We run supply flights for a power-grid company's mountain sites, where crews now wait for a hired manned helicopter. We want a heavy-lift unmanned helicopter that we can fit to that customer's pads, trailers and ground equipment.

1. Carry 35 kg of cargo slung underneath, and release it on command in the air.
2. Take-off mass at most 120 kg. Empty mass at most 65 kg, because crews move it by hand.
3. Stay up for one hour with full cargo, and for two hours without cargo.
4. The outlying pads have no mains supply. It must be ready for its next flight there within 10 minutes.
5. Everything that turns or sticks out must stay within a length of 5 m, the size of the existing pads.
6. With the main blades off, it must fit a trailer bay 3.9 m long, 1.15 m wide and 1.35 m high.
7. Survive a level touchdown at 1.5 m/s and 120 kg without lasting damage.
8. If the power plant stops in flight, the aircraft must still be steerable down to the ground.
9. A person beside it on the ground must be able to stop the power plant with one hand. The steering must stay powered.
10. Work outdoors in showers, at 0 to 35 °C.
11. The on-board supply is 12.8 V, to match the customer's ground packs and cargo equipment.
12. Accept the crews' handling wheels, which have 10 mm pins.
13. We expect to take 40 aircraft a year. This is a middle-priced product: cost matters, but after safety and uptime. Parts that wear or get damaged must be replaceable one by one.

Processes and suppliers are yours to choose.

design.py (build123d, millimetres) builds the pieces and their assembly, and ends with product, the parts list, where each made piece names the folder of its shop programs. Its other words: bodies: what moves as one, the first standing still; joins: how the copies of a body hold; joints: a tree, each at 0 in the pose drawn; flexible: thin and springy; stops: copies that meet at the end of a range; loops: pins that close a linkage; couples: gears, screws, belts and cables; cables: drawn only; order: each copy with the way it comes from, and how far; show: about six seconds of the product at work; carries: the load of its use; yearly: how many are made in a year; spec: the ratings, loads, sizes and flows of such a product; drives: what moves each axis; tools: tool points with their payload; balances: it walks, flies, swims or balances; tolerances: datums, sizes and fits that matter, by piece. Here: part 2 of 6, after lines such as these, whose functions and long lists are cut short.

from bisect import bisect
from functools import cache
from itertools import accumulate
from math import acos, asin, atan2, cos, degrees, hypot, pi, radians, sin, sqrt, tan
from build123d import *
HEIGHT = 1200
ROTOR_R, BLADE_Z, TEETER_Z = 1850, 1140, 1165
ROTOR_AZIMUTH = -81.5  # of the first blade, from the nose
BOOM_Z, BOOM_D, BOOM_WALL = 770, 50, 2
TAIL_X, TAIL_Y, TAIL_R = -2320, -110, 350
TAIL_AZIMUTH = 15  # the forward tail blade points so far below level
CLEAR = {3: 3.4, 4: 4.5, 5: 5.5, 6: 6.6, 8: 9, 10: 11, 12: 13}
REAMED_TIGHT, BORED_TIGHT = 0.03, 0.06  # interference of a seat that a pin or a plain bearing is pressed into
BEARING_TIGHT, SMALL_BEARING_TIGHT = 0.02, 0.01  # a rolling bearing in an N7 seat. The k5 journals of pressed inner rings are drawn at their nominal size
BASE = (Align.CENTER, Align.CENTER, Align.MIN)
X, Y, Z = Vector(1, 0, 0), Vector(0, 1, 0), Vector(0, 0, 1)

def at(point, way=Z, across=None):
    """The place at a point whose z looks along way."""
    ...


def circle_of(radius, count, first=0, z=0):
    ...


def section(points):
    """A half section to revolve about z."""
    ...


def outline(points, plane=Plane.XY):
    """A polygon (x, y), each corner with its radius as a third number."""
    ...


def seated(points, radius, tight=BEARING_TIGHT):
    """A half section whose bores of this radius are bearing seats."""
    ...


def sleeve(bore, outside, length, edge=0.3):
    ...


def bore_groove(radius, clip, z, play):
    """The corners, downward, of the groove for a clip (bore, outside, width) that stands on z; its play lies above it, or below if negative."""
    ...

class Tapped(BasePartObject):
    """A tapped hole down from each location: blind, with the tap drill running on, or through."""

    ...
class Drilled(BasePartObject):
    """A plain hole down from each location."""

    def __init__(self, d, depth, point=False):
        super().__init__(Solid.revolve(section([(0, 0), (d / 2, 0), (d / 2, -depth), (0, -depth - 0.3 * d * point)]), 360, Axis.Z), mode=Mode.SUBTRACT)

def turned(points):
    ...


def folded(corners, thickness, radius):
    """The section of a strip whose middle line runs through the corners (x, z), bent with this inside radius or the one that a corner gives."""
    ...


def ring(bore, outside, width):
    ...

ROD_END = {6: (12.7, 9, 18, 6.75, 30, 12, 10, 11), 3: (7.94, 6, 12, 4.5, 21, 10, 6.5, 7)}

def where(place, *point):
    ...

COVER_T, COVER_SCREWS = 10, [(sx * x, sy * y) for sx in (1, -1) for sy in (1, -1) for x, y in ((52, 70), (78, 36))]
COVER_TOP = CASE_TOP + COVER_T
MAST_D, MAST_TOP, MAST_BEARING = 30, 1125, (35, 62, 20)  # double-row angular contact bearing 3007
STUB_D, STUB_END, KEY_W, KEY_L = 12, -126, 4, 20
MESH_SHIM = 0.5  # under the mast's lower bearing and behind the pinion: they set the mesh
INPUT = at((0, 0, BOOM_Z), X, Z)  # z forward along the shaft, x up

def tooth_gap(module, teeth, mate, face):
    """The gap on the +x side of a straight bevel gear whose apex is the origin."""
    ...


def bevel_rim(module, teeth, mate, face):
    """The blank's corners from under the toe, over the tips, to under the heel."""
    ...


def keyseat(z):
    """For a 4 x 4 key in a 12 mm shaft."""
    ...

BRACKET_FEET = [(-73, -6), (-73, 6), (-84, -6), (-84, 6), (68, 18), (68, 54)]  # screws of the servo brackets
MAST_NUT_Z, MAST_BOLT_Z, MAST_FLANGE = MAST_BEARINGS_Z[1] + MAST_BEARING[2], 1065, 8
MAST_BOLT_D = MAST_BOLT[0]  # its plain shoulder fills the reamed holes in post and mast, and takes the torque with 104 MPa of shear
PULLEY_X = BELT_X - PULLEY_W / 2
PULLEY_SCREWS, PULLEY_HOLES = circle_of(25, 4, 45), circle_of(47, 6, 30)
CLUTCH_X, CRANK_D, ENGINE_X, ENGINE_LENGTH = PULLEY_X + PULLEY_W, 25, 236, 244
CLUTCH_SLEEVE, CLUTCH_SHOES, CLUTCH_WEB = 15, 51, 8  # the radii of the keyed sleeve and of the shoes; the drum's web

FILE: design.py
@cache
def make_clutch_drum():
    """It runs on the sleeve, between the shoes and the end washer, and carries the pulley."""
    with BuildPart() as drum:
        bore, start, web = CLUTCH_SLEEVE + 0.03, PULLEY_X + 0.05, CLUTCH_X + CLUTCH_WEB
        revolve(section([(bore, start), (17.98, start, 0.5), (17.98, CLUTCH_X), (55, CLUTCH_X, 3), (55, ENGINE_X - 6), (CLUTCH_SHOES, ENGINE_X - 6), (CLUTCH_SHOES, web), (bore, web)]), Axis.Z)
        with Locations([at(p + Z * CLUTCH_X, -Z) for p in PULLEY_SCREWS]):
            Drilled(6, CLUTCH_WEB)
    return drum.part


@cache
def rubber_mount(d, high, thread, stud):
    """A bonded rubber buffer, with a tapped hole below and a stud on top."""
    deep = max(thread - 1, 5)
    return turned([(thread / 2, 0), (d / 2, 0), (d / 2, high), (thread / 2, high), (thread / 2, high + stud, thread / 13), (0, high + stud), (0, deep), (thread / 2, deep)])


# ---- Rotor head. In the rotor's frame the first blade lies along x and leads toward y
ROTOR = Rot(0, 0, ROTOR_AZIMUTH)
ROTOR_SIDES = (ROTOR, ROTOR * Rot(0, 0, 180))
BLADE_PITCH, HORN_DROOP, HORN_R = 1, 11, 84  # the horn points below the chord line
PRECONE = 1  # with it the blades' pull takes more than half of the lift's moment off the spindles
SPINDLES = [side * Pos(0, 0, BLADE_Z) * Rot(0, -PRECONE, 0) * at((0, 0, 0), X, -Z) for side in ROTOR_SIDES]
GRIPS = [spindle * Rot(0, 0, BLADE_PITCH) for spindle in SPINDLES]  # z along the blade, y to its leading edge
POST_D, POST_FOOT, POST_TOP, POST_FLATS, FLARE_D, FLARE_FLATS = 38, 1056, 1184, 30, 55, 51
# The stop lies 2.7 degrees beyond full cyclic, and keeps the blades 40 above the satellite aerial. The rubber damper bears after the first degree, and is squeezed by a quarter at the stop
TEETER_PIN, TEETER_LIMIT = 12, 9
DAMPER_Z, DAMPER_T, DAMPER_BORE, DAMPER_STRETCH, DAMPER_PLAY = 1144, 10, 32, 0.6, 0.4
COLLAR_SCREWS, POST_BORE = circle_of(21.5, 2, 135), (20, 22)  # the post is drilled on above the mast's end
POST_SECTION = [(MAST_D / 2, POST_FOOT, 0.5), (FLARE_D / 2, POST_FOOT, 0.5), (FLARE_D / 2, POST_FOOT + 18), (POST_D / 2, POST_FOOT + 30), (POST_D / 2, DAMPER_Z), (DAMPER_BORE / 2, DAMPER_Z),
                (DAMPER_BORE / 2, DAMPER_Z + DAMPER_T), (POST_D / 2, DAMPER_Z + DAMPER_T), (POST_D / 2, POST_TOP, 0.5), (0, POST_TOP), (0, MAST_TOP + 1), (MAST_D / 2, MAST_TOP + 1)]
CAP_SECTION = [(2.75, 0), (20, 0, 1), (20, HEIGHT - POST_TOP, 4), (5, HEIGHT - POST_TOP), (5, 9), (2.75, 9)]


@cache
def make_head_post():
    with BuildPart() as post:
        revolve(section(POST_SECTION), Axis.Z)
        with Locations([at((0, s * POST_FLATS / 2, TEETER_Z + 7), Y * s, X) for s in (1, -1)]):  # thrust faces
            Box(60, 40, 10, align=BASE, mode=Mode.SUBTRACT)
        with Locations([at((0, s * FLARE_FLATS / 2, MAST_BOLT_Z), Y * s, X) for s in (1, -1)]):  # seats of the mast bolt
            Box(60, 40, 10, align=BASE, mode=Mode.SUBTRACT)
        with Locations(at((0, 30, TEETER_Z), Y)):
            Drilled(TEETER_PIN - REAMED_TIGHT, 60)
        with Locations(at((0, 30, MAST_BOLT_Z), Y)):
            Drilled(MAST_BOLT_D, 60)
        with Locations((0, 0, POST_TOP)):
            Tapped(5, 8.5)
        with Locations(at((0, 0, MAST_TOP + 1), -Z)):
            Drilled(*POST_BORE, point=True)
        with Locations([at(p + Z * POST_FOOT, -Z) for p in COLLAR_SCREWS]):
            Tapped(4, 9)
    return post.part


HUB_X, HUB_Y, HUB_SLOT, HUB_UNDER, HUB_OVER = 52, 34, 43, 22, 18
TEETER_UP, TEETER_BUSH, TEETER_EAR = TEETER_Z - BLADE_Z, 20, 19
TEETER_SCREWS = circle_of(14.5, 3, 90)
# Each spindle is centred by a pilot, and tightened to 280 N m (65 kN) by a ring spanner on its hexagon, which bears 360 MPa. A pin, drilled through the collar into the hub after that, locks it; the stop ring covers the pin
SPINDLE_THREAD, SPINDLE_PILOT, SPINDLE_PIN, SPINDLE_PIN_AT = (24, 1.5), (25, 5), (3, 10), circle_of(16, 1, 45)[0]
HUB_SLOT_END = HUB_UNDER * tan(radians(TEETER_LIMIT)) + TEETER_UP * tan(radians(TEETER_LIMIT)) + POST_D / 2 / cos(radians(TEETER_LIMIT)) + 0.02  # meets the post at full teeter
SPINDLE_SEATS = [Rot(0, 0, turn) * Rot(0, -PRECONE, 0) * at((HUB_X, 0, 0), X, -Z) for turn in (0, 180)]


@cache
def make_teeter_damper():
    """It is stretched into the post's groove, and fills the hub's slot."""
    with BuildPart() as damper:
        with BuildSketch():
            SlotOverall(2 * round(HUB_SLOT_END - DAMPER_PLAY, 1), HUB_SLOT - 1)
            Circle((DAMPER_BORE - DAMPER_STRETCH) / 2, mode=Mode.SUBTRACT)
        extrude(amount=DAMPER_T)
    return damper.part


@cache
def make_hub():
    with BuildPart() as hub:
        ends = [(HUB_X / cos(radians(PRECONE)) - z * tan(radians(PRECONE)), z, 3) for z in (4 - HUB_UNDER, HUB_OVER)]  # square to the spindles
        side = [*ends, (TEETER_EAR, HUB_OVER + 2, 7), (TEETER_EAR, TEETER_UP + TEETER_EAR, TEETER_EAR - 1)]
        extrude(outline([(30, -HUB_UNDER), *side, *[(-x, z, r) for x, z, r in side[::-1]], (-30, -HUB_UNDER)], Plane.XZ), amount=HUB_Y, both=True)
        plan = [(HUB_X + 2, 18), (22, HUB_Y + 1)]
        extrude(outline([(sx * x, sy * y) for sx, sy, turn in ((1, 1, 1), (-1, 1, -1), (-1, -1, 1), (1, -1, -1)) for x, y in plan[::turn]]), amount=60, both=True, mode=Mode.INTERSECT)
        with BuildSketch():
            SlotOverall(2 * HUB_SLOT_END, HUB_SLOT)
        extrude(amount=60, both=True, mode=Mode.SUBTRACT)
        with BuildSketch(Plane.XY.offset(HUB_OVER + 2)):  # room for the cap
            Rectangle(60, HUB_SLOT)
        extrude(amount=40, mode=Mode.SUBTRACT)
        with Locations(SPINDLE_SEATS):
            Drilled(SPINDLE_THREAD[0], 34)
            Drilled(*SPINDLE_PILOT, point=True)
            with Locations(SPINDLE_PIN_AT):
                Drilled(SPINDLE_PIN[0], SPINDLE_PIN[1] - 3, point=True)
        with Locations([at((0, s * HUB_Y, TEETER_UP), Y * s, X * -s) for s in (1, -1)]):
            Drilled(TEETER_BUSH, HUB_Y)
            with Locations(TEETER_SCREWS):
                Tapped(4, 8)
    return hub.part


TEETER_PLAY = 0.2  # the hub's end play on its pin, between the bushes and the post's thrust faces
TEETER_REACH = HUB_Y - (POST_FLATS + TEETER_PLAY) / 2
# Each bush is a closed cap that keeps the pin in. It holds a lined bearing, with 16 MPa at rated torque and 0.02 m/s at most; grease goes in at the screw, and an O-ring keeps the weather out
TEETER_PIN_L, TEETER_LINER, TEETER_SEAL, TEETER_CAP = 80, (TEETER_PIN + 0.04, 14, 20), (TEETER_PIN, 1.2), 4
TEETER_FLOOR, TEETER_SEAL_ROOM, TEETER_SEAT = TEETER_PIN_L / 2 + 0.3 - HUB_Y, 1.8, (TEETER_LINER[1] - REAMED_TIGHT) / 2
TEETER_BUSH_SECTION = [(TEETER_SEAT, -TEETER_REACH, 0.3), (TEETER_BUSH / 2 - 0.01, -TEETER_REACH, 0.5), (TEETER_BUSH / 2 - 0.01, 0), (19, 0), (19, 4, 1), (9.5, 4), (9.5, TEETER_FLOOR + TEETER_CAP, 1),
                       (0, TEETER_FLOOR + TEETER_CAP), (0, TEETER_FLOOR), (TEETER_SEAT, TEETER_FLOOR)]
TEETER_CAPS = [side * at((0, HUB_Y, TEETER_Z), Y, -X) for side in ROTOR_SIDES]


@cache
def make_teeter_bush():
    with BuildPart() as bush:
        revolve(section(TEETER_BUSH_SECTION), Axis.Z)
        with Locations([p + Z * 4 for p in TEETER_SCREWS]):
            Drilled(CLEAR[4], 4)
        with Locations((0, 0, TEETER_FLOOR + TEETER_CAP)):
            Tapped(4, TEETER_CAP, through=True)
    return bush.part


# Each blade pulls with 21 kN: grip, thrust bearing, thrust ring, shim, outer bearing's inner ring, washer, screw. The washer seats on the spindle's end, and the shim sets the play.
ROOT_BEARING, GRIP_BEARING, GRIP_THRUST, GRIP_SHIM = (25, 38, 20), (20, 37, 17), (20, 35, 10), (20.05, 28, 0.5)  # needle bearings NKI25/20 and NA4904; axial roller bearing 81104
ROOT_BEARING_R, THRUST_R, THRUST_RING_T, THRUST_WASHER_T = 58.5, 106, 6.5, 2.75
GRIP_BEARING_R = THRUST_R + GRIP_THRUST[2] + THRUST_RING_T + GRIP_SHIM[2]
SPINDLE_START, SPINDLE_COLLAR, SPINDLE_FILLET, SPINDLE_END = round(HUB_SLOT_END, 1), 56, 2, GRIP_BEARING_R + GRIP_BEARING[2]
SPINDLE_RELIEF, SPINDLE_TAPER = HUB_X - SPINDLE_PILOT[1] - 2.5, (92, 100)
SPINDLE_HEXAGON = (22, 83, 6.5)  # across its flats, where they start, and the radius of their run-out
GRIP_D, FORK_D, FORK_R, FORK_GAP, FORK_FLATS, BLADE_BOLT_R, GRIP_END = 46, 50, 142, 26, 46, 195, 218
HORN_SEAT, HORN_SCREWS, HORN_T, HORN_END = 21, (84, 101), 14, 115
SPINDLE_SECTION = [(0, SPINDLE_START), (12, SPINDLE_START, 1), (12, SPINDLE_RELIEF), (10.9, SPINDLE_RELIEF), (10.9, SPINDLE_RELIEF + 3), (SPINDLE_PILOT[0] / 2 - 0.01, SPINDLE_RELIEF + 3, 0.6),
                   (SPINDLE_PILOT[0] / 2 - 0.01, HUB_X), (18.5, HUB_X), (18.5, SPINDLE_COLLAR), (ROOT_BEARING[0] / 2, SPINDLE_COLLAR), (ROOT_BEARING[0] / 2, SPINDLE_TAPER[0]),
                   (GRIP_BEARING[0] / 2, SPINDLE_TAPER[1]), (GRIP_BEARING[0] / 2, SPINDLE_END, 0.8), (0, SPINDLE_END)]
SPINDLE_WASHER_T, THRUST_RING_SECTION = 5, sleeve(20.05, GRIP_THRUST[1], THRUST_RING_T)
SPINDLE_WASHER_SECTION = [(6.25, 0, 0.5), (12.5, 0), (12.5, 0.5), (17.5, 0.5), (17.5, SPINDLE_WASHER_T, 0.5), (6.25, SPINDLE_WASHER_T, 0.5)]  # its rim stands clear of the bearing's outer ring, and keeps it in the grip
STOP_RING_T = ROOT_BEARING_R - SPINDLE_COLLAR  # it covers the spindle's fillet and the needles, and stops the grip at rest
STOP_RING_SECTION = [(12.55, 0, SPINDLE_FILLET), (21, 0, 0.3), (21, STOP_RING_T - 0.1), (14.5, STOP_RING_T - 0.1), (14.5, STOP_RING_T), (12.55, STOP_RING_T)]
ROOT_SEAT_END, GRIP_WAIST = ROOT_BEARING_R + ROOT_BEARING[2], (27, 95, 24)  # the bore between the bearings: its first diameter, its step, its second
GRIP_SECTION = seated(seated([(19, ROOT_BEARING_R, 0.5), (GRIP_D / 2, ROOT_BEARING_R, 1), (GRIP_D / 2, 122), (FORK_D / 2, 134), (FORK_D / 2, GRIP_END, 4), (18.5, GRIP_END), (18.5, THRUST_R), (GRIP_WAIST[2] / 2, THRUST_R),
                              (GRIP_WAIST[2] / 2, GRIP_WAIST[1]), (GRIP_WAIST[0] / 2, GRIP_WAIST[1]), (GRIP_WAIST[0] / 2, ROOT_SEAT_END + 0.5), (15.5, ROOT_SEAT_END + 0.5), (15.5, ROOT_SEAT_END), (19, ROOT_SEAT_END)],
                             GRIP_BEARING[1] / 2), ROOT_BEARING[1] / 2)
CHEEK_BUSH = (12.02, 18, (FORK_FLATS - FORK_GAP) / 2, 24, 2.5)  # it reaches across the grip's bore to the blade's bush: the bolt clamps steel on steel, and is sheared, not bent


@cache
def make_spindle():
    with BuildPart() as spindle:
        revolve(section(SPINDLE_SECTION), Axis.Z)
        fillet(spindle.edges().filter_by(GeomType.CIRCLE).filter_by_position(Axis.Z, SPINDLE_COLLAR - 0.1, SPINDLE_COLLAR + 0.1).sort_by(SortBy.RADIUS)[0], SPINDLE_FILLET)
        flats, start, run_out = SPINDLE_HEXAGON
        flat = outline([(flats / 2, start - run_out, run_out), (flats, start - run_out), (flats, SPINDLE_END), (flats / 2, SPINDLE_END)], Plane.XZ)
        extrude([Rot(0, 0, 60 * k) * flat for k in range(6)], amount=flats / 2, both=True, mode=Mode.SUBTRACT)
        with Locations(SPINDLE_PIN_AT + Z * SPINDLE_COLLAR):
            Drilled(SPINDLE_PIN[0], SPINDLE_COLLAR - HUB_X)
        with Locations((0, 0, SPINDLE_END)):
            Tapped(12, 24)
    return spindle.part


@cache
def make_blade_grip():
    with BuildPart() as grip:
        revolve(section(GRIP_SECTION), Axis.Z)
        extrude(outline([(-FORK_GAP / 2, FORK_R, 8), (FORK_GAP / 2, FORK_R, 8), (FORK_GAP / 2, GRIP_END + 1), (-FORK_GAP / 2, GRIP_END + 1)], Plane.XZ), amount=FORK_D, both=True, mode=Mode.SUBTRACT)
        with Locations([at((s * FORK_FLATS / 2, 0, BLADE_BOLT_R - 20), X * s) for s in (1, -1)]):
            Box(120, 120, 5, align=BASE, mode=Mode.SUBTRACT)
        with Locations(at((FORK_D / 2, 0, BLADE_BOLT_R), X)):
            Drilled(CHEEK_BUSH[1] - REAMED_TIGHT, FORK_D)
        with Locations(Rot(0, 0, -HORN_DROOP) * at((0, HORN_SEAT, 0), Y, Z)):
            Box(2 * (HORN_END + 2), 40, 5, align=BASE, mode=Mode.SUBTRACT)
            with Locations([(r, 0) for r in HORN_SCREWS]):
                Tapped(6, 11, through=True)
    return grip.part


BALL_W, BALL_SPACER = ROD_END[6][1], 4
BALL_SEAT = BALL_W / 2 + BALL_SPACER  # from a ball's centre to the face that it is screwed to. A spacer on each side lets the eye lean by 14 degrees
BALL_SPACER_SECTION = sleeve(6.1, 8.8, BALL_SPACER, 0.2)
HORN = Rot(0, 0, -HORN_DROOP) * at((0, 0, 0), -X, Z)  # on the grip: x along the blade, y along the arm


@cache
def make_pitch_horn():
    with BuildPart() as horn:
        extrude(outline([(59, HORN_SEAT), (HORN_END, HORN_SEAT, 1), (HORN_END, HORN_SEAT + 9, 2), (70, HORN_SEAT + 9, 5), (62, 52, 10), (BALL_SEAT + 14, HORN_R - 6, 5), (BALL_SEAT + 14, HORN_R + 8, 3), (BALL_SEAT, HORN_R + 8, 1), (BALL_SEAT, HORN_R - 12, 3),
                         (52, 44, 8)]), amount=HORN_T / 2, both=True)
        with Locations([at((r, HORN_SEAT + 9, 0), Y) for r in HORN_SCREWS]):
            Drilled(CLEAR[6], 9)
        with Locations(at((BALL_SEAT, HORN_R, 0), -X)):
            Tapped(6, 14, through=True)
    return horn.part


ROOT_PLATE_T, ROOT_END, ROOT_BOLTS, BLADE_BUSH_D = 3, 360, [(240, -4), (340, 2)], 18
ROOT_T = FORK_GAP - 2 * ROOT_PLATE_T
# The steel bar runs most of the span, brings the centre of gravity to a quarter of the chord, and doubles the stiffness in twist. It is bonded, and pinned between the root plates. Its slot is filled flush before painting
BALANCE_BAR, BAR_START, BAR_Y, BAR_TOP = (1510, 10, 8), 230, 23, 3
BALANCE_BAR_AT = Pos(BAR_START + BALANCE_BAR[0] / 2, BAR_Y, BAR_TOP - BALANCE_BAR[2] / 2)
BAR_PACKING = (ROOT_END - BAR_START - 10, BALANCE_BAR[1], ROOT_T / 2 + BAR_TOP - BALANCE_BAR[2])  # between the bar and the lower plate
BAR_PACKING_AT = Pos(BAR_START + BAR_PACKING[0] / 2, BAR_Y, (BAR_PACKING[2] - ROOT_T) / 2)
ROOT_PIN, BAR_PINS, WOOD_PINS = 5, [(r, BAR_Y) for r in (255, 290, 325)], [(270, -32), (300, -12)]  # with the bolts and the bush they hold the blade even if the bond lets go
ROOT_PIN_HOLE = ROOT_PIN - REAMED_TIGHT  # drilled and reamed through both plates and the bar together, clamped on the packing; they then stay a set
# Rows: radius, leading edge, trailing edge, thickness. They are straight, without the droop of blades at rest
BLADE_ROWS = [(ROOT_END, 35, -84, ROOT_T), (430, 35, -100, 19), (1745, 35, -100, 17), (1810, 26, -99, 15), (ROTOR_R, -10, -92, 8)]
BLADE_ROOT = [(160, 22, 12), (160, -22, 12), (215, -42, 30), (290, -61), (ROOT_END, BLADE_ROWS[0][2]), (ROOT_END, 35), (215, 35, 30)]
ROOT_PLATE = [*BLADE_ROOT[:3], (270, -56, 20), (ROOT_END, -4, 8), (ROOT_END, 35, 6), BLADE_ROOT[-1]]  # it runs out in a tongue, which eases the end of the bond
FOIL_STEPS, BLADE_SLIM = (0, 0.012, 0.05, 0.12, 0.22, 0.35, 0.5, 0.66, 0.83, 1), 0.7


def foil_half(t, thickness, tail, slim):
    """Half the thickness of a NACA four-digit section at t along its chord, with a trailing edge of some thickness; slim thins its rear."""
    return 5 * thickness * (0.2969 * sqrt(t) - 0.126 * t - 0.3516 * t**2 + 0.2843 * t**3 - 0.1036 * t**4) * (1 - slim * t**2) + t * tail / 2


def foil(span, lead, trail, thickness, tail, slim):
    """A section across x, its chord along y."""
    upper = [Vector(span, lead + (trail - lead) * t, foil_half(t, thickness, tail, slim)) for t in FOIL_STEPS]
    lower = [Vector(p.X, p.Y, -p.Z) for p in upper]
    steps = [sqrt(t) for t in FOIL_STEPS]
    curve = Edge.make_spline(upper[::-1] + lower[1:], parameters=[-s for s in steps[::-1]] + steps[1:])
    corners = [upper[-1], upper[2], lower[2], lower[-1]]
    return Wire([*(curve.trim(a, b) for a, b in zip(corners, corners[1:])), Edge.make_line(lower[-1], upper[-1])])


def wing(rows, tail=1.2, square_root=True, slim=0):
    """A loft through the rows; the first is a plain rectangle, which a root or a pad goes on from."""
    span, lead, trail, thickness = rows[0]
    root = Wire.make_polygon([(span, y, s * thickness / 2) for y, s in ((trail, 1), (lead, 1), (lead, -1), (trail, -1))]) if square_root else foil(*rows[0], tail, slim)
    return Solid.make_loft([root, *(foil(*row, tail, slim) for row in rows[1:])], ruled=True)


def bar_slot(bar, place, corner):
    """The slot for a bar, from its top out through the blade's underside."""
    with BuildPart() as slot:
        with BuildSketch(Plane(place).offset(bar[2] / 2)):
            RectangleRounded(bar[0] + 2 * corner, bar[1] + 0.4, corner)
        extrude(amount=-ROOT_T)
    return slot.part


@cache
def make_main_blade():
    with BuildPart() as blade:
        extrude(outline(BLADE_ROOT), amount=ROOT_T / 2, both=True)
        add(wing(BLADE_ROWS, slim=BLADE_SLIM))
        with Locations((BLADE_BOLT_R, 0)):
            Hole(BLADE_BUSH_D / 2)
        with Locations(ROOT_BOLTS):
            Hole(CLEAR[5] / 2)
        with Locations(BAR_PINS + WOOD_PINS):
            Hole(ROOT_PIN / 2 + 0.05)
        add(bar_slot(BALANCE_BAR, BALANCE_BAR_AT, 3.2), mode=Mode.SUBTRACT)
    return blade.part


@cache
def make_root_plate():
    with BuildPart() as plate:
        extrude(outline(ROOT_PLATE), amount=ROOT_PLATE_T)
        with Locations((BLADE_BOLT_R, 0)):
            Hole(BLADE_BUSH_D / 2)
        with Locations(ROOT_BOLTS):
            Hole(CLEAR[5] / 2)
        with Locations(BAR_PINS + WOOD_PINS):
            Hole(ROOT_PIN_HOLE / 2)
    return plate.part


def pinned_bar(size, place, pins, d):
    """A flat bar that lies at this place in its blade, with holes for the blade's pins."""
    with BuildPart() as bar:
        Box(*size)
        with Locations([(r - place.position.X, 0) for r, _ in pins]):
            Hole(d / 2)
    return bar.part


@cache
def make_balance_bar():
    return pinned_bar(BALANCE_BAR, BALANCE_BAR_AT, BAR_PINS, ROOT_PIN_HOLE)


@cache
def make_bar_packing():
    return pinned_bar(BAR_PACKING, BAR_PACKING_AT, BAR_PINS, ROOT_PIN + 0.1)


BLADES = [grip * at((0, 0, 0), -X, Z) for grip in GRIPS]
BLADE_BUSH_SECTION = sleeve(12.02, BLADE_BUSH_D - 0.1, FORK_GAP, 0.5)

# ---- Swashplate, scissor and servos
SWASH_Z, SWASH_BALL, SWASH_RACE, SWASH_BEARING = 935, (44, 24), (50, 6), (60, 78, 10)  # the ball's diameter and width; each half race's
# The ball slides on the mast in a PTFE-lined bush. It tilts between two half races, which a snap ring holds against the inner ring's shoulder
SWASH_LINER, SWASH_PLAY, RACE_CLIP = (30.04, 34, 20), 0.08, (47, 51.8, 1.5)
SWASH_BALL_SEAT = (SWASH_LINER[1] - BORED_TIGHT) / 2
SERVO_Z, SERVO_Y, LINK_R, LUG_Z = 862, 28, 48, 20
# The arms are level at 5 degrees of pitch, the middle of -3 to 13. They lift by 24 each way: 12 for the collective pitch, and 12 more for 6 degrees of cyclic at any collective
SERVO_ARM, SERVO_SWING, ARM_DROOP = 34, 45, 10
SWASH_R = 2 * SERVO_Y / sin(radians(60))
SWASH = Pos(0, 0, SWASH_Z)
SWASH_ARMS = (0, 120, 240)
OUTER_RING_R, KEEPERS = 47, circle_of(43, 4, 75, SWASH_BEARING[2] / 2)  # washers that keep the bearing in the outer ring
STAY_R, STAY_PIVOT, STAY_SCREWS_Z = 58, (-74, 888), (846, 874)  # the second scissor, which keeps the outer ring from turning
INNER_RING_SECTION = [(25, -11.6, 0.5), (30, -11.6, 0.5), (30, -7.1), (28.5, -7.1), (28.5, -5.1), (30, -5.1), (30, 5), (32.5, 5), (32.5, LUG_Z + 7), (22.5, LUG_Z + 7), (22.5, SWASH_RACE[1]), (25, SWASH_RACE[1]),
                      *bore_groove(SWASH_RACE[0] / 2, RACE_CLIP, -SWASH_RACE[1] - RACE_CLIP[2], -0.1)]
LUG_T = 12
SCISSOR_PIVOT, SCISSOR_ARM, SCISSOR_LINK = (21.5, 1010), 38, 46
COLLAR_FOOT, TONGUE = 1003, 10
SWASH_LUGS = ((90, LINK_R), (270, LINK_R), (0, 46))  # two pitch links, and the scissor under the first blade


@cache
def make_swash_ball():
    with BuildPart() as ball:
        Sphere(SWASH_BALL[0] / 2)
        Cylinder(SWASH_BALL[0], SWASH_BALL[1], mode=Mode.INTERSECT)
        revolve(section([(0, -SWASH_BALL[1] / 2), *((SWASH_BALL_SEAT + r, s * (SWASH_BALL[1] / 2 - r0)) for s, r, r0 in ((-1, 0.4, 0), (-1, 0, 0.4), (1, 0, 0.4), (1, 0.4, 0))), (0, SWASH_BALL[1] / 2)]), Axis.Z, mode=Mode.SUBTRACT)
    return ball.part


@cache
def make_swash_race():
    """One half, from the ball's middle upward."""
    with BuildPart() as race:
        revolve(section([(0, 0), (SWASH_RACE[0] / 2 - 0.02, 0, 0.3), (SWASH_RACE[0] / 2 - 0.02, SWASH_RACE[1], 0.3), (0, SWASH_RACE[1])]), Axis.Z)
        Sphere((SWASH_BALL[0] + SWASH_PLAY) / 2, mode=Mode.SUBTRACT)
    return race.part


@cache
def make_inner_ring():
    with BuildPart() as piece:
        revolve(section(INNER_RING_SECTION), Axis.Z)
        for angle, radius in SWASH_LUGS:
            with BuildSketch(Plane.XY.offset(LUG_Z - 7).rotated((0, 0, angle))):
                with Locations((24, BALL_SEAT)):
                    Rectangle(radius - 17, LUG_T, align=Align.MIN)
            extrude(amount=14)
            with Locations(Rot(0, 0, angle) * at((radius, BALL_SEAT, LUG_Z), -Y)):
                Tapped(6, LUG_T, through=True)
        fillet([e for e in piece.edges().filter_by(Axis.Z) if abs(hypot(e.center().X, e.center().Y) - 32.5) < 0.01 and abs(e.center().Z - LUG_Z) < 0.01], 3.2)
    return piece.part


@cache
def make_outer_ring():
    with BuildPart() as piece:
        with BuildSketch(Plane.XY.offset(-8)) as star:
            Circle(OUTER_RING_R)
            with PolarLocations(0, 3):
                Rectangle(SWASH_R - BALL_SEAT, 14, align=(Align.MIN, Align.CENTER))
            with Locations((0, BALL_SEAT)):
                Rectangle(STAY_R + 7, LUG_T, align=(Align.MAX, Align.MIN))
            fillet([v for v in star.vertices() if abs(hypot(v.X, v.Y) - OUTER_RING_R) < 0.01 and abs(v.Y) > 1], 5)
        extrude(amount=13)
        with Locations((0, 0, 5)):
            Drilled(SWASH_BEARING[1] - BEARING_TIGHT, SWASH_BEARING[2])
            Drilled(73, 13)
        with Locations(KEEPERS):
            Tapped(4, 8.5)
        with PolarLocations(0, 3):
            with Locations(at((SWASH_R - BALL_SEAT, 0, 0), X)):
                Tapped(6, 11.5)
        with Locations(at((-STAY_R, BALL_SEAT, 0), -Y)):
            Tapped(6, LUG_T, through=True)
    return piece.part


COLLAR_SECTION = [(MAST_D / 2 + 0.05, COLLAR_FOOT, 0.5), (FLARE_D / 2, COLLAR_FOOT), (FLARE_D / 2, POST_FOOT, 0.5), (MAST_D / 2 + 0.05, POST_FOOT, 0.5)]


@cache
def make_scissor_collar():
    with BuildPart() as collar:
        revolve(section(COLLAR_SECTION), Axis.Z)
        with BuildSketch(Plane.XZ.offset(TONGUE / 2), Plane.XZ.offset(-TONGUE / 2 - 30)):  # leaves the tongue
            with Locations((30.5, COLLAR_FOOT)):
                RectangleRounded(30, 32, 3.2)
        extrude(amount=30, mode=Mode.SUBTRACT)
        with Locations(at((SCISSOR_PIVOT[0], TONGUE / 2, SCISSOR_PIVOT[1]), Y)):
            Drilled(5, TONGUE)
        with Locations([at(p + Z * COLLAR_FOOT, -Z) for p in COLLAR_SCREWS]):
            Drilled(CLEAR[4], POST_FOOT - COLLAR_FOOT)
            Drilled(8, 30)
    return collar.part


SCISSOR_W, SCISSOR_EYE, SCISSOR_BALL, SCISSOR_RACE = 20, 5, (6, 10, 6), (10, 14, 4)


@cache
def make_scissor_arm():
    """An H: both pins lie along z."""
    with BuildPart() as arm:
        with BuildSketch():
            with Locations((SCISSOR_ARM / 2, 0)):
                SlotCenterToCenter(SCISSOR_ARM, 2 * SCISSOR_EYE)
        extrude(amount=SCISSOR_W / 2, both=True)
        with BuildSketch(Plane.XZ):
            with Locations((0, 0), (SCISSOR_ARM, 0)):
                RectangleRounded(26, TONGUE + 0.1, 3.2)
        extrude(amount=SCISSOR_EYE, both=True, mode=Mode.SUBTRACT)
        with Locations((0, 0), (SCISSOR_ARM, 0)):
            Hole(2.5)
    return arm.part


@cache
def make_scissor_link():
    with BuildPart() as link:
        extrude(outline([(-SCISSOR_EYE, -SCISSOR_EYE, 4.9), (SCISSOR_LINK - 22, -SCISSOR_EYE, 10), (SCISSOR_LINK - 6, -9, 8), (SCISSOR_LINK + 9, -9, 8.9), (SCISSOR_LINK + 9, 9, 8.9), (SCISSOR_LINK - 6, 9, 8),
                         (SCISSOR_LINK - 22, SCISSOR_EYE, 10), (-SCISSOR_EYE, SCISSOR_EYE, 4.9)]), amount=TONGUE / 2, both=True)
        with Locations([at((SCISSOR_LINK + 10, 0, s * SCISSOR_RACE[2] / 2), Z * s, X) for s in (1, -1)]):  # thinned round the ball
            Box(60, 30, 5, align=BASE, mode=Mode.SUBTRACT)
        Hole(2.5)
        with Locations((SCISSOR_LINK, 0)):
            Hole((SCISSOR_RACE[1] - REAMED_TIGHT) / 2)
    return link.part


def knee(start, end, first, second):
    """Where two links of these lengths meet, on the outer side of the line from start to end, in the xz plane."""
    span = (end - start).length
    way, run = (end - start) / span, (span**2 + first**2 - second**2) / 2 / span
    return start + way * run + way.cross(Y) * sqrt(first**2 - run**2)


def scissor(frame, pivot, ball):
    """The places of a scissor's arm and link between two points (x, z)."""
    start, end = (Vector(x, 0, z) for x, z in (pivot, ball))
    middle = knee(start, end, SCISSOR_ARM, SCISSOR_LINK)
    return frame * at(start, -Y, middle - start), frame * at(middle, -Y, end - middle)


SCISSOR_ARMS, SCISSOR_LINKS = zip(scissor(ROTOR, SCISSOR_PIVOT, (SWASH_LUGS[2][1], SWASH_Z + LUG_Z)), scissor(Pos(), STAY_PIVOT, (-STAY_R, SWASH_Z)))
SCISSOR_BALLS = [link * Pos(SCISSOR_LINK, 0) for link in SCISSOR_LINKS]
LUG_BALLS = [ROTOR * SWASH * Rot(0, 0, angle) * at((radius, 0, LUG_Z), -Y) for angle, radius in SWASH_LUGS[:2]]  # each ball's z points to its screw's head
HORN_BALLS = [grip * HORN * at((0, HORN_R, 0), -X) for grip in GRIPS]
RING_BALLS = [SWASH * Rot(0, 0, angle) * at((SWASH_R, 0, 0), X) for angle in SWASH_ARMS]

# A servo's origin lies on its shaft at the case's face; z along the shaft, x along the case
SERVO_NAME = "brushless servo 12 V, 14 N m, 64 x 33 x 62, sealed"
SERVO_CASE, SERVO_SHAFT_IN, SERVO_EAR, SERVO_SCREWS = (64, 33, 62), 16, 6, [(x, y) for x in (-21.5, 53.5) for y in (-8, 8)]
SERVO_FLANGE, ARM_T, ARM_UP = 3, 8, 2
SERVO_HEXAGON, ARM_HEXAGON = 8, 8.08  # across the flats of the shaft and of the arm's socket; the screw clamps the arm against the shaft's shoulder
SERVO_REACH = ARM_UP + ARM_T + BALL_SEAT
SERVO_ENDS = [(1, -1), (-1, 1), (-1, -1)]  # front or rear, and the way the arm points
SERVOS = [at((ball.position.X + end * SERVO_REACH, ball.position.Y - side * SERVO_Y, SERVO_Z), X * -end, Y * (side if end < 0 else 1)) for ball, (end, side) in zip(RING_BALLS, SERVO_ENDS)]
SERVO_ARMS = [at(servo.position, X * -end, (Y * side).rotate(Axis.X, -side * ARM_DROOP)) * Pos(0, 0, ARM_UP) for servo, (end, side) in zip(SERVOS, SERVO_ENDS)]
ARM_BALLS = [arm * Pos(SERVO_ARM, 0, ARM_T + BALL_SEAT) for arm in SERVO_ARMS]
SERVO_LINKS, PITCH_LINKS = list(zip(ARM_BALLS, RING_BALLS)), list(zip(LUG_BALLS, HORN_BALLS))
LINK_ENDS = [(end, other) for link in SERVO_LINKS + PITCH_LINKS for end, other in (link, link[::-1])]
PITCH_ROD = round((HORN_BALLS[0].position - LUG_BALLS[0].position).length) - 40
SERVO_STUD = 38


@cache
def make_servo():
    long, wide, deep = SERVO_CASE
    with BuildPart() as servo:
        with BuildSketch():
            with Locations((long / 2 - SERVO_SHAFT_IN, 0)):
                RectangleRounded(long, wide, 3)
        extrude(amount=-deep)
        with BuildSketch(Plane.XY.offset(-SERVO_EAR)):
            with Locations((long / 2 - SERVO_SHAFT_IN, 0)):
                RectangleRounded(long + 19, wide - 4, 2)
            with Locations(SERVO_SCREWS):
                Circle(CLEAR[4] / 2, mode=Mode.SUBTRACT)
        extrude(amount=SERVO_FLANGE)
        Drilled(12.04, 12)
    return servo.part


@cache
def make_servo_shaft():
    with BuildPart() as shaft:
        revolve(section([(0, -11.9), (6, -11.9), (6, ARM_UP), (0, ARM_UP)]), Axis.Z)
        with BuildSketch(Plane.XY.offset(ARM_UP)):
            RegularPolygon(SERVO_HEXAGON / 2, 6, major_radius=False)
        extrude(amount=ARM_T - 0.5)
        with Locations((0, 0, ARM_UP + ARM_T - 0.5)):
            Drilled(5, 12)
    return shaft.part


@cache
def make_servo_arm(length=SERVO_ARM, thread=6):
    with BuildPart() as arm:
        with BuildSketch():
            with Locations((length / 2, 0)):
                SlotCenterToCenter(length, 16)
            RegularPolygon(ARM_HEXAGON / 2, 6, major_radius=False, mode=Mode.SUBTRACT)
        extrude(amount=ARM_T)
        with Locations((length, 0, ARM_T)):
            Tapped(thread, ARM_T, through=True)
    return arm.part


# The servo brackets stand on the gearbox cover: x and y run as the aircraft's
BRACKET_T, BRACKET_BEND, BRACKET_UP = 5, 7.5, SERVO_Z - COVER_TOP
WEB_FOOT = BRACKET_T + BRACKET_BEND
REAR_BRACKET_X, FRONT_BRACKET_X = (SERVOS[k].position.X + s * SERVO_EAR for k, s in ((1, -1), (0, 1)))
REAR_BRACKET = [(-89, 15, 4), (-30, 15, 2), (-30, WEB_FOOT), (30, WEB_FOOT), (30, 15, 2), (89, 15, 4), (89, BRACKET_UP + 24, 8), (-89, BRACKET_UP + 24, 8)]
FRONT_BRACKET = [(0, WEB_FOOT), (62, WEB_FOOT), (62, 15, 2), (89, 15, 4), (89, BRACKET_UP + 24, 8), (0, BRACKET_UP + 24, 8)]

def servo_bracket(web, foot, sides, holes, taps=()):
    """An angle: the web stands on x = 0 to BRACKET_T, the foot runs along foot[2] in x."""
    y0, y1, reach = foot
    middle = BRACKET_T / 2
    with BuildPart() as bracket:
        extrude(outline(web, Plane.YZ), amount=BRACKET_T)
        extrude(Pos(0, y0) * folded([(middle, WEB_FOOT + 0.5), (middle, middle), (reach, middle)], BRACKET_T, BRACKET_BEND), amount=y1 - y0, dir=Y)
        with BuildSketch(Plane.YZ):
            with Locations([(s * (SERVO_Y + SERVO_CASE[0] / 2 - SERVO_SHAFT_IN), BRACKET_UP) for s in sides]):
                Rectangle(SERVO_CASE[0] + 0.6, SERVO_CASE[1] + 0.6)
        extrude(amount=BRACKET_T, mode=Mode.SUBTRACT)
        with Locations([at((BRACKET_T, s * (SERVO_Y + x), BRACKET_UP + y), X) for s in sides for x, y in SERVO_SCREWS] + [at((BRACKET_T, 0, z - COVER_TOP), X) for z in taps]):
            Tapped(4, BRACKET_T, through=True)
        with Locations([(x, y, BRACKET_T) for x, y in holes]):
            Drilled(CLEAR[4], BRACKET_T)
    return bracket.part


@cache
def make_rear_bracket():
    origin = REAR_BRACKET_X - BRACKET_T
    return servo_bracket(REAR_BRACKET, (-30, 30, -30), (1, -1), [(x - origin, y) for x, y in BRACKET_FEET[:4]], STAY_SCREWS_Z)


STAY_FOOT = 7


@cache
def make_stay_block():
    """Its origin is the scissor's pivot; x is forward, y up."""
    web, low = REAR_BRACKET_X - BRACKET_T - STAY_PIVOT[0], STAY_SCREWS_Z[0] - STAY_PIVOT[1] - 6
    with BuildPart() as block:
        extrude(outline([(web, low), (web, 5.5, 2), (-5.5, 5.5, 5), (-5.5, -5.5, 4), (web - STAY_FOOT, -7, 2.2), (web - STAY_FOOT, low, 1)]), amount=TONGUE / 2, both=True)
        Hole(2.5)
        with Locations([at((web, z - STAY_PIVOT[1], 0), X) for z in STAY_SCREWS_Z]):
            Drilled(CLEAR[4], STAY_FOOT)
    return block.part


def front_angle():
    return servo_bracket(FRONT_BRACKET, (0, 62, -31), (1,), [(x - FRONT_BRACKET_X, y) for x, y in BRACKET_FEET[4:]])


@cache
def make_front_bracket():
    with BuildPart() as bracket:
        add(front_angle())
        with Locations((COVER_SCREWS[1][0] - FRONT_BRACKET_X, COVER_SCREWS[1][1], BRACKET_T + 1)):  # clears a screw of the cover
            Drilled(11, BRACKET_T + 1)
    return bracket.part


# ---- Tail gearbox. TAIL_AXIS has z outward along the rotor's shaft and y up
TAIL = Pos(TAIL_X, 0, BOOM_Z)
TAIL_AXIS, TAIL_INPUT = TAIL * at((0, 0, 0), -Y, X), TAIL * at((0, 0, 0), X, Z)
TAIL_ROTOR, TAIL_PLANE = TAIL_AXIS * Rot(0, 0, -TAIL_AZIMUTH), -TAIL_Y
# At full pitch the pinion carries 15 N m: with a service factor of 1.8, 460 MPa at the root and 1,200 on the flank, where case-hardened teeth last at 860 and 1,500. The spiral teeth are drawn straight
TAIL_MODULE, TAIL_TEETH, TAIL_FACE, TAIL_GEAR_ROOM = 2, (24, 16), 10, 49
TAIL_GEAR_BACK, TAIL_GEAR_PIN, TAIL_GEAR_HUB = (26, 32), (22, 28.5), (30, 25)  # driving and driven gear, each on a shim; they run half immersed in fluid gear grease, NLGI 00
TAIL_CASE_HALF, TAIL_CASE_FAR, TAIL_CASE_BOSS, TAIL_CASE_FRONT, TAIL_COVER_BORE = 29, 35, 40, 70, 36
TAIL_BEARING, TAIL_FAR_BEARING, TAIL_FAR_Z = (12, 28, 8), (10, 22, 6), -26  # bearings 6001 and 6900
TAIL_COVER_SCREWS, BOOM_SCREWS_X, CRANK_PLATE_SCREWS = circle_of(22.5, 4, 45), (44, 60), [(44, -22), (60, -22)]
PLUG_END, TAIL_INPUT_END, GREASE_PLUG_X = 86, 122, 3
BOOM_SOCKET, BOOM_BORE, PLUG_COLLAR = 50.2, 46.5, 34  # the plug's collar centres it in the case; the tube's end is drilled to size
BOOM_FRONT, BOOM_REAR, BOOM_LEAD_IN = -180, TAIL_X + PLUG_COLLAR, 48


@cache
def make_tail_gear(which):
    gear = (TAIL_MODULE, TAIL_TEETH[which], TAIL_TEETH[1 - which], TAIL_FACE)
    rim, back, hub = bevel_rim(*gear), TAIL_GEAR_BACK[which] - MESH_SHIM, TAIL_GEAR_HUB[which] / 2
    with BuildPart() as piece:
        revolve(section([(6, rim[0][1]), *rim, (hub, rim[3][1]), (hub, back, 0.5), (6, back)]), Axis.Z)
        Cylinder(TAIL_GEAR_ROOM / 2 - 0.5, 2 * back, mode=Mode.INTERSECT)  # the wheel's tips are topped
        with PolarLocations(0, gear[1], (90, 180 / gear[1] + TAIL_AZIMUTH)[which]):
            add(tooth_gap(*gear), mode=Mode.SUBTRACT)
        with Locations(at((0, hub, TAIL_GEAR_PIN[which]), Y)):
            Drilled(3, 2 * hub)
    return piece.part


@cache
def make_tail_case():
    half = TAIL_CASE_HALF
    with BuildPart() as case:
        extrude(outline([(TAIL_CASE_FRONT, -half, 2), (TAIL_CASE_FRONT, half, 2), (-half, half, half - 1), (-half, -half, half - 1)], Plane.XZ.offset(half)), amount=2 * half, dir=Y)
        with Locations(at((0, half, 0), Y)):  # boss of the far bearing
            Cylinder(TAIL_CASE_BOSS / 2, TAIL_CASE_FAR - half, align=BASE)
        with Locations(at((TAIL_CASE_FRONT, 0, 0), X)):
            Drilled(BOOM_SOCKET, TAIL_CASE_FRONT - TAIL_GEAR_BACK[0])
            Drilled(TAIL_GEAR_ROOM, TAIL_CASE_FRONT - 8.5)
        with Locations(at((0, -half, 0), -Y, X)):
            Drilled(TAIL_COVER_BORE, half - TAIL_FAR_Z)
            Drilled(TAIL_FAR_BEARING[1] - SMALL_BEARING_TIGHT, half - TAIL_FAR_Z + TAIL_FAR_BEARING[2])
            Drilled(16, half - TAIL_FAR_Z + TAIL_FAR_BEARING[2] + 1)
            with Locations(TAIL_COVER_SCREWS):
                Tapped(3, 7)
        with Locations([at((x, 0, s * half), Z * s) for x in BOOM_SCREWS_X for s in (1, -1)]):
            Drilled(CLEAR[5], 6)
        with Locations([at((x, y, s * half), Z * s) for x, y in CRANK_PLATE_SCREWS for s in (1, -1)]):
            Tapped(4, 8)
        with Locations((GREASE_PLUG_X, 0, half)):
            Tapped(8, half - 10, through=True)
    return case.part


TAIL_COVER_END = TAIL_GEAR_BACK[1] + TAIL_BEARING[2] + 2
TAIL_COVER_SECTION = seated([(14, 26, 0.5), (TAIL_COVER_BORE / 2 - 0.02, 26, 0.5), (TAIL_COVER_BORE / 2 - 0.02, TAIL_CASE_HALF), (27, TAIL_CASE_HALF), (27, TAIL_CASE_HALF + 3, 0.5), (17, TAIL_CASE_HALF + 3), (17, TAIL_COVER_END, 1), (11, TAIL_COVER_END),
                             (11, TAIL_COVER_END - 2), (14, TAIL_COVER_END - 2)], TAIL_BEARING[1] / 2)
PLUG_R = BOOM_BORE / 2 - 0.12
PLUG_SECTION = seated([(14, TAIL_GEAR_BACK[0], 0.5), (BOOM_SOCKET / 2 - 0.05, TAIL_GEAR_BACK[0], 0.2), (BOOM_SOCKET / 2 - 0.05, PLUG_COLLAR), (PLUG_R, PLUG_COLLAR), (PLUG_R, PLUG_END, 1),
                       (14, PLUG_END, 0.5), (14, PLUG_END - 8), (11.5, PLUG_END - 8), (11.5, TAIL_GEAR_BACK[0] + 8), (14, TAIL_GEAR_BACK[0] + 8)], TAIL_BEARING[1] / 2)
TAIL_INPUT_SECTION = [(0, 12), (6, 12, 0.5), (6, PLUG_END), (5.75, PLUG_END), (5.75, PLUG_END + 1.1), (6, PLUG_END + 1.1), (6, TAIL_INPUT_END, 0.5), (0, TAIL_INPUT_END)]
TAIL_HUB_FLATS, TAIL_KEY_Z = 18, TAIL_INPUT_END - 13
TAIL_SEAT = TAIL_PLANE - TAIL_HUB_FLATS / 2
TAIL_SHAFT_END = TAIL_SEAT + TAIL_HUB_FLATS + 12
TAIL_SHAFT_SECTION = [(0, TAIL_FAR_Z - 6), (5, TAIL_FAR_Z - 6, 0.5), (5, TAIL_FAR_Z), (6, TAIL_FAR_Z, 0.3), (6, TAIL_SEAT), (5, TAIL_SEAT), (5, TAIL_SEAT + TAIL_HUB_FLATS - 2.5), (3.1, TAIL_SEAT + TAIL_HUB_FLATS - 2.5),
                      (3.1, TAIL_SEAT + TAIL_HUB_FLATS), (4, TAIL_SEAT + TAIL_HUB_FLATS), (4, TAIL_SHAFT_END, 0.8), (0, TAIL_SHAFT_END)]


@cache
def make_tail_cover():
    with BuildPart() as cover:
        revolve(section(TAIL_COVER_SECTION), Axis.Z)
        with Locations([p + Z * (TAIL_CASE_HALF + 3) for p in TAIL_COVER_SCREWS]):
            Drilled(CLEAR[3], 3)
    return cover.part


@cache
def make_boom_plug():
    with BuildPart() as plug:
        revolve(section(PLUG_SECTION), Axis.Z)
        with Locations([at((s * PLUG_R, 0, x), X * s) for x in BOOM_SCREWS_X for s in (1, -1)]):
            Tapped(5, 13, through=True)
    return plug.part


@cache
def make_tail_input_shaft():
    with BuildPart() as shaft:
        revolve(section(TAIL_INPUT_SECTION), Axis.Z)
        add(keyseat(TAIL_KEY_Z), mode=Mode.SUBTRACT)
        with Locations(at((0, 6, TAIL_GEAR_PIN[0]), Y)):
            Drilled(3, 12)
    return shaft.part


@cache
def make_tail_shaft():
    with BuildPart() as shaft:
        revolve(section(TAIL_SHAFT_SECTION), Axis.Z)
        with Locations([at((0, 6, z), Y) for z in (TAIL_GEAR_PIN[1], TAIL_PLANE)]):
            Drilled(3, 12)
    return shaft.part


# ---- Tail drive shaft
DRIVE_D, DRIVE_GROUND, DRIVE_WALL, COUPLING_L, COUPLING_PIN = 20, 19.95, 1.5, 60, 45
COUPLINGS = [INPUT * at((0, 0, STUB_END + 28), -Z, X), TAIL_INPUT * Pos(0, 0, TAIL_INPUT_END - 28)]
DRIVE_FRONT, DRIVE_REAR = (where(c, 0, 0, COUPLING_L / 2).X for c in COUPLINGS)
COUPLING_SECTION = [(6.01, 0, 0.5), (12.5, 0, 1), (12.5, COUPLING_L, 1), (DRIVE_D / 2, COUPLING_L, 0.5), (DRIVE_D / 2, COUPLING_L / 2), (6.01, COUPLING_L / 2)]
CARRIERS_X, CARRIER_BEARING = (-620, -1140, -1665), (20, 32, 7)  # bearing 6804
CARRIER_RING, CARRIER_RINGS_Z, CARRIER_GROOVE = (41, 3), (-5, 5), 4  # two O-rings, squeezed by a sixth, hold each carrier in the boom at whatever angle it stands
CARRIER_GROOVES = [corner for z in CARRIER_RINGS_Z for s in (-1, 1) for corner in [(r, z + s * CARRIER_GROOVE / 2) for r in (CARRIER_RING[0] / 2, 22.9)][::s]]
CARRIER_SEAT, CARRIER_CLIP = -6, (28, 33.7, 1.2)  # a shoulder and a circlip DIN 472 keep each carrier on its bearing; the seat stays tight to 75 C
CARRIER_SECTION = seated([(16, -10, 0.5), (22.9, -10, 1.5), *CARRIER_GROOVES, (22.9, 10, 1.5), (14.5, 10), (14.5, CARRIER_SEAT + CARRIER_BEARING[2]), (16, CARRIER_SEAT + CARRIER_BEARING[2]),
                          *bore_groove(16, CARRIER_CLIP, CARRIER_SEAT - CARRIER_CLIP[2], -0.1)], CARRIER_BEARING[1] / 2)


@cache
def make_coupling():
    with BuildPart() as coupling:
        revolve(section(COUPLING_SECTION), Axis.Z)
        Box(7.8, KEY_W, COUPLING_L / 2, align=(Align.MIN, Align.CENTER, Align.MIN), mode=Mode.SUBTRACT)
        with Locations(at((0, 13, COUPLING_PIN), Y)):
            Drilled(4, 26)
    return coupling.part


@cache
def make_drive_tube():
    length, inset = DRIVE_FRONT - DRIVE_REAR, COUPLING_PIN - COUPLING_L / 2
    with BuildPart() as tube:
        add(ring(DRIVE_D - 2 * DRIVE_WALL, DRIVE_GROUND, length))
        with Locations([at((0, 11, z), Y) for z in (inset, length - inset)]):
            Drilled(4, 22)
    return tube.part


@cache
def make_boom():
    """z runs forward from its rear end."""
    with BuildPart() as boom:
        add(ring(BOOM_D - 2 * BOOM_WALL, BOOM_D, BOOM_FRONT - BOOM_REAR))
        with Locations(at((0, 0, 0), -Z)):
            Drilled(BOOM_BORE, PLUG_END - PLUG_COLLAR + 2, point=True)
        Cone(BOOM_LEAD_IN / 2, BOOM_LEAD_IN / 2 - 2, 2, align=BASE, mode=Mode.SUBTRACT)
        with Locations([at((s * BOOM_D / 2, 0, x - PLUG_COLLAR), X * s) for x in BOOM_SCREWS_X for s in (1, -1)]):
            Drilled(CLEAR[5], 5)
    return boom.part


# ---- Tail rotor
TAIL_PITCH, TAIL_HORN_R, TAIL_LINK, SLIDER_PIN_Y = 6, 24, 46, 23
TAIL_SIDES = (TAIL_ROTOR, TAIL_ROTOR * Rot(0, 0, 180))
TAIL_SPINDLES = [side * at((0, 0, TAIL_PLANE), X, -Z) for side in TAIL_SIDES]
TAIL_GRIPS = [spindle * Rot(0, 0, TAIL_PITCH) for spindle in TAIL_SPINDLES]
TAIL_GRIP_BEARING, TAIL_THRUST, TAIL_SHIM = (10, 19, 5), (10, 24, 9), (10.05, 16, 0.5)  # bearings 6800 and 51100
TAIL_BEARINGS_R, TAIL_THRUST_R = (14.5, 35), 40.5
TAIL_SPINDLE_END = TAIL_THRUST_R + TAIL_THRUST[2] + TAIL_SHIM[2]
TAIL_GRIP_IN, TAIL_HORN_T, TAIL_GRIP_D, TAIL_FORK_R, TAIL_FORK_GAP, TAIL_FORK_FLATS, TAIL_BOLT_R, TAIL_GRIP_END = 15, 6, 30, 56, 10, 29, 78, 88
TAIL_HUB_SECTION = [(0, -TAIL_SPINDLE_END), *[(r, s * z, *c) for s in (-1, 1) for r, z, *c in [(5, TAIL_SPINDLE_END, 0.5), (5, TAIL_BEARINGS_R[0]), (6.3, TAIL_BEARINGS_R[0]), (6.3, 13), (12, 13, 2)][::-s]], (0, TAIL_SPINDLE_END)]
TAIL_GRIP_SECTION = seated([(9.5, TAIL_GRIP_IN, 0.3), (TAIL_GRIP_D / 2, TAIL_GRIP_IN), (TAIL_GRIP_D / 2, TAIL_GRIP_END, 1), (12.25, TAIL_GRIP_END), (12.25, TAIL_THRUST_R), (9.5, TAIL_THRUST_R, 0.3), (9.5, TAIL_BEARINGS_R[1]),
                            (7, TAIL_BEARINGS_R[1]), (7, TAIL_BEARINGS_R[0] + 5), (9.5, TAIL_BEARINGS_R[0] + 5)], TAIL_GRIP_BEARING[1] / 2, SMALL_BEARING_TIGHT)
TAIL_WASHER_T = 3
TAIL_WASHER_SECTION = sleeve(6.4, 17, TAIL_WASHER_T, 0.2)
TAIL_PLATE_T, TAIL_ROOT_END = 1.5, 124
TAIL_ROOT_T = TAIL_FORK_GAP - 2 * TAIL_PLATE_T
TAIL_BLADE_ROOT = [(62, 14, 10), (62, -14, 10), (100, -14), (TAIL_ROOT_END, -42), (TAIL_ROOT_END, 14)]
TAIL_ROOT_PLATE = [*TAIL_BLADE_ROOT[:2], (100, -14, 6), (TAIL_ROOT_END, -42, 3), (TAIL_ROOT_END, 14, 3)]  # it carries the neck, out to the full chord
TAIL_BLADE_ROWS = [(TAIL_ROOT_END, 14, -42, TAIL_ROOT_T), (145, 14, -42, 6.6), (338, 14, -42, 6.4), (TAIL_R, 8, -41, 5)]
TAIL_BAR, TAIL_BAR_START, TAIL_BAR_Y, TAIL_BAR_TOP = (247, 6, 3), 87, 7, 1  # balances the blade at a quarter of its chord
TAIL_BAR_AT = Pos(TAIL_BAR_START + TAIL_BAR[0] / 2, TAIL_BAR_Y, TAIL_BAR_TOP - TAIL_BAR[2] / 2)
TAIL_PIN, TAIL_BAR_PINS, TAIL_WOOD_PINS = 2.5, [(r, TAIL_BAR_Y) for r in (92, 100, 108, 116)], [(116, -20)]
TAIL_PIN_HOLE = TAIL_PIN - 0.02  # a lighter press for so thin a pin; drilled and reamed through both plates and the bar together, clamped on the packings; they then stay a set
TAIL_PACKINGS = [(TAIL_ROOT_END - 3 - TAIL_BAR_START, TAIL_BAR[1], TAIL_ROOT_T / 2 - z) for z in (TAIL_BAR_TOP, TAIL_BAR[2] - TAIL_BAR_TOP)]  # over and under the bar
TAIL_PACKINGS_AT = [Pos(TAIL_BAR_START + long / 2, TAIL_BAR_Y, s * (TAIL_ROOT_T - high) / 2) for s, (long, _, high) in zip((1, -1), TAIL_PACKINGS)]
TAIL_BUSH_D = 9
TAIL_BUSH_SECTION, TAIL_CHEEK_BUSH = sleeve(6.02, TAIL_BUSH_D - 0.05, TAIL_FORK_GAP), (6.02, TAIL_BUSH_D, (TAIL_FORK_FLATS - TAIL_FORK_GAP) / 2, 12, 1)
TAIL_BLADES = [grip * at((0, 0, 0), -X, Z) for grip in TAIL_GRIPS]


@cache
def make_tail_hub():
    with BuildPart() as hub:
        revolve(section(TAIL_HUB_SECTION), Axis.Z)
        with Locations([at((s * TAIL_HUB_FLATS / 2, 0, 0), X * s) for s in (1, -1)]):
            Box(30, 30, 5, align=BASE, mode=Mode.SUBTRACT)
        with Locations(at((12, 0, 0), X)):
            Drilled(10, 24)
        with Locations(at((0, 12, 0), Y)):
            Drilled(3, 24)
        with Locations([at((0, 0, s * TAIL_SPINDLE_END), Z * s) for s in (1, -1)]):
            Tapped(6, 12)
    return hub.part


@cache
def make_tail_grip():
    with BuildPart() as grip:
        with BuildSketch(Plane.XY.offset(TAIL_GRIP_IN)) as horn:
            Circle(TAIL_GRIP_D / 2)
            with Locations((0, (TAIL_HORN_R + 10) / 2)):
                SlotCenterToCenter(TAIL_HORN_R - 10, 8, rotation=90)
            fillet([v for v in horn.vertices() if abs(abs(v.X) - 4) < 0.01 and v.Y < TAIL_GRIP_D / 2], 3.2)
            Circle(TAIL_GRIP_D / 2, mode=Mode.SUBTRACT)
        extrude(amount=TAIL_HORN_T)
        revolve(section(TAIL_GRIP_SECTION), Axis.Z)
        half = TAIL_FORK_GAP / 2
        extrude(outline([(-half, TAIL_FORK_R, 4.2), (half, TAIL_FORK_R, 4.2), (half, TAIL_GRIP_END + 1), (-half, TAIL_GRIP_END + 1)], Plane.XZ), amount=TAIL_GRIP_D, both=True, mode=Mode.SUBTRACT)
        with Locations([at((s * TAIL_FORK_FLATS / 2, 0, TAIL_GRIP_END), X * s) for s in (1, -1)]):
            Box(40, 40, 5, align=BASE, mode=Mode.SUBTRACT)
        with Locations(at((TAIL_GRIP_D / 2, 0, TAIL_BOLT_R), X)):
            Drilled(TAIL_BUSH_D - REAMED_TIGHT, TAIL_GRIP_D)
        with Locations(at((0, TAIL_HORN_R, TAIL_GRIP_IN), -Z)):
            Tapped(3, TAIL_HORN_T, through=True)
    return grip.part


@cache
def make_tail_blade():
    with BuildPart() as blade:
        extrude(outline(TAIL_BLADE_ROOT), amount=TAIL_ROOT_T / 2, both=True)
        add(wing(TAIL_BLADE_ROWS, 1, slim=BLADE_SLIM))
        with Locations((TAIL_BOLT_R, 0)):
            Hole(TAIL_BUSH_D / 2)
        with Locations(TAIL_BAR_PINS + TAIL_WOOD_PINS):
            Hole(TAIL_PIN / 2 + 0.05)
        add([bar_slot(TAIL_BAR, TAIL_BAR_AT, 2.2), bar_slot(TAIL_PACKINGS[0], TAIL_PACKINGS_AT[0], 2.2)], mode=Mode.SUBTRACT)
    return blade.part


@cache
def make_tail_root_plate():
    with BuildPart() as plate:
        extrude(outline(TAIL_ROOT_PLATE), amount=TAIL_PLATE_T)
        with Locations((TAIL_BOLT_R, 0)):
            Hole(TAIL_BUSH_D / 2)
        with Locations(TAIL_BAR_PINS + TAIL_WOOD_PINS):
            Hole(TAIL_PIN_HOLE / 2)
    return plate.part


@cache
def make_tail_bar():
    return pinned_bar(TAIL_BAR, TAIL_BAR_AT, TAIL_BAR_PINS, TAIL_PIN_HOLE)


@cache
def make_tail_packing(which):
    return pinned_bar(TAIL_PACKINGS[which], TAIL_PACKINGS_AT[which], TAIL_BAR_PINS, TAIL_PIN + 0.1)


# ---- Tail pitch: slider, ring, bellcrank and pushrod
HORN_PIN = Vector(TAIL_GRIP_IN, TAIL_HORN_R * cos(radians(TAIL_PITCH)), TAIL_PLANE + TAIL_HORN_R * sin(radians(TAIL_PITCH)))
SLIDER_PIN = Vector(TAIL_GRIP_IN, SLIDER_PIN_Y, HORN_PIN.Z - sqrt(TAIL_LINK**2 - (HORN_PIN.Y - SLIDER_PIN_Y) ** 2))
TAIL_LINKS = [side * at(SLIDER_PIN, -X, HORN_PIN - SLIDER_PIN) for side in TAIL_SIDES]
TAIL_LINK_T, SLIDER_BEARING, SLIDER_RING = 3.9, (15, 24, 5), -9.5  # bearing 6802; the ring's middle from the slider's pins
SLIDER_RING_T = 7
SLIDER_KEEPERS = circle_of(15.5, 3, 30, -SLIDER_RING_T / 2)  # three washers hold the bearing against the ring's lip
SLIDER_SECTION = [(6.02, -16, 0.3), (7.5, -16, 0.3), (7.5, -14), (7.15, -14), (7.15, -13), (7.5, -13), (7.5, -8), (8.8, -8), (8.8, 4), (6.02, 4)]
SLIDER_ARM = [(8, -9, 6), (TAIL_GRIP_IN + TAIL_HORN_T, 12, 6), (TAIL_GRIP_IN + TAIL_HORN_T, SLIDER_PIN_Y + 4, 1), (TAIL_GRIP_IN, SLIDER_PIN_Y + 4, 1), (TAIL_GRIP_IN, 16, 3.2)]
RING_Z, RING_LEG, SMALL_SPACER = SLIDER_PIN.Z + SLIDER_RING, 36, 2
SMALL_SEAT = SMALL_SPACER + ROD_END[3][1] / 2
# The bellcrank, a web and a second arm make a fork on two pivots. It pushes the ring by a pin on each side of the shaft, so that neither the slider nor its bearing is tilted
CRANK_ARMS, CRANK_T, CRANK_PLATE_T, CRANK_PIVOT, CRANK_PLAY = (32, 28), 4, 4, (5, 8), 0.2  # each boss has this play to its plate and to its pivot's head
CRANK_BOSS = CRANK_PIVOT[1] - 2 * CRANK_PLAY
CRANK_Z, CRANK_SLOT = TAIL_CASE_HALF + CRANK_PLATE_T + CRANK_PLAY + CRANK_BOSS, (5.2, 4.04)  # the arms' outer faces; their slots, in which the pins slide by 0.8
WEB, WEB_X, WEB_SCREWS = (8, 16, 2 * (CRANK_Z - CRANK_T)), 17, (-4, 4)
BELLCRANK, FORK_ARM = (TAIL * at((CRANK_ARMS[0], -RING_Z, -s * CRANK_Z), Z * s, X) for s in (1, -1))
RING_PINS = [TAIL * at((0, -RING_Z, s * RING_LEG), Z * s, X) for s in (-1, 1)]
FIN_X, FIN_CLAMP_T, CLAMP_HALF, FIN_CLAMP_DROP, TAIL_SERVO_DROP, TAIL_ARM_R = -1982, 10, 31, 66, 45, 16
FIN_CLAMPS_X = [FIN_X + s * (SERVO_CASE[0] + FIN_CLAMP_T + 1) / 2 for s in (-1, 1)]
TAIL_SERVO = at((FIN_X - SERVO_CASE[0] / 2 + SERVO_SHAFT_IN, -CLAMP_HALF - SERVO_EAR, BOOM_Z - TAIL_SERVO_DROP), -Y, X)
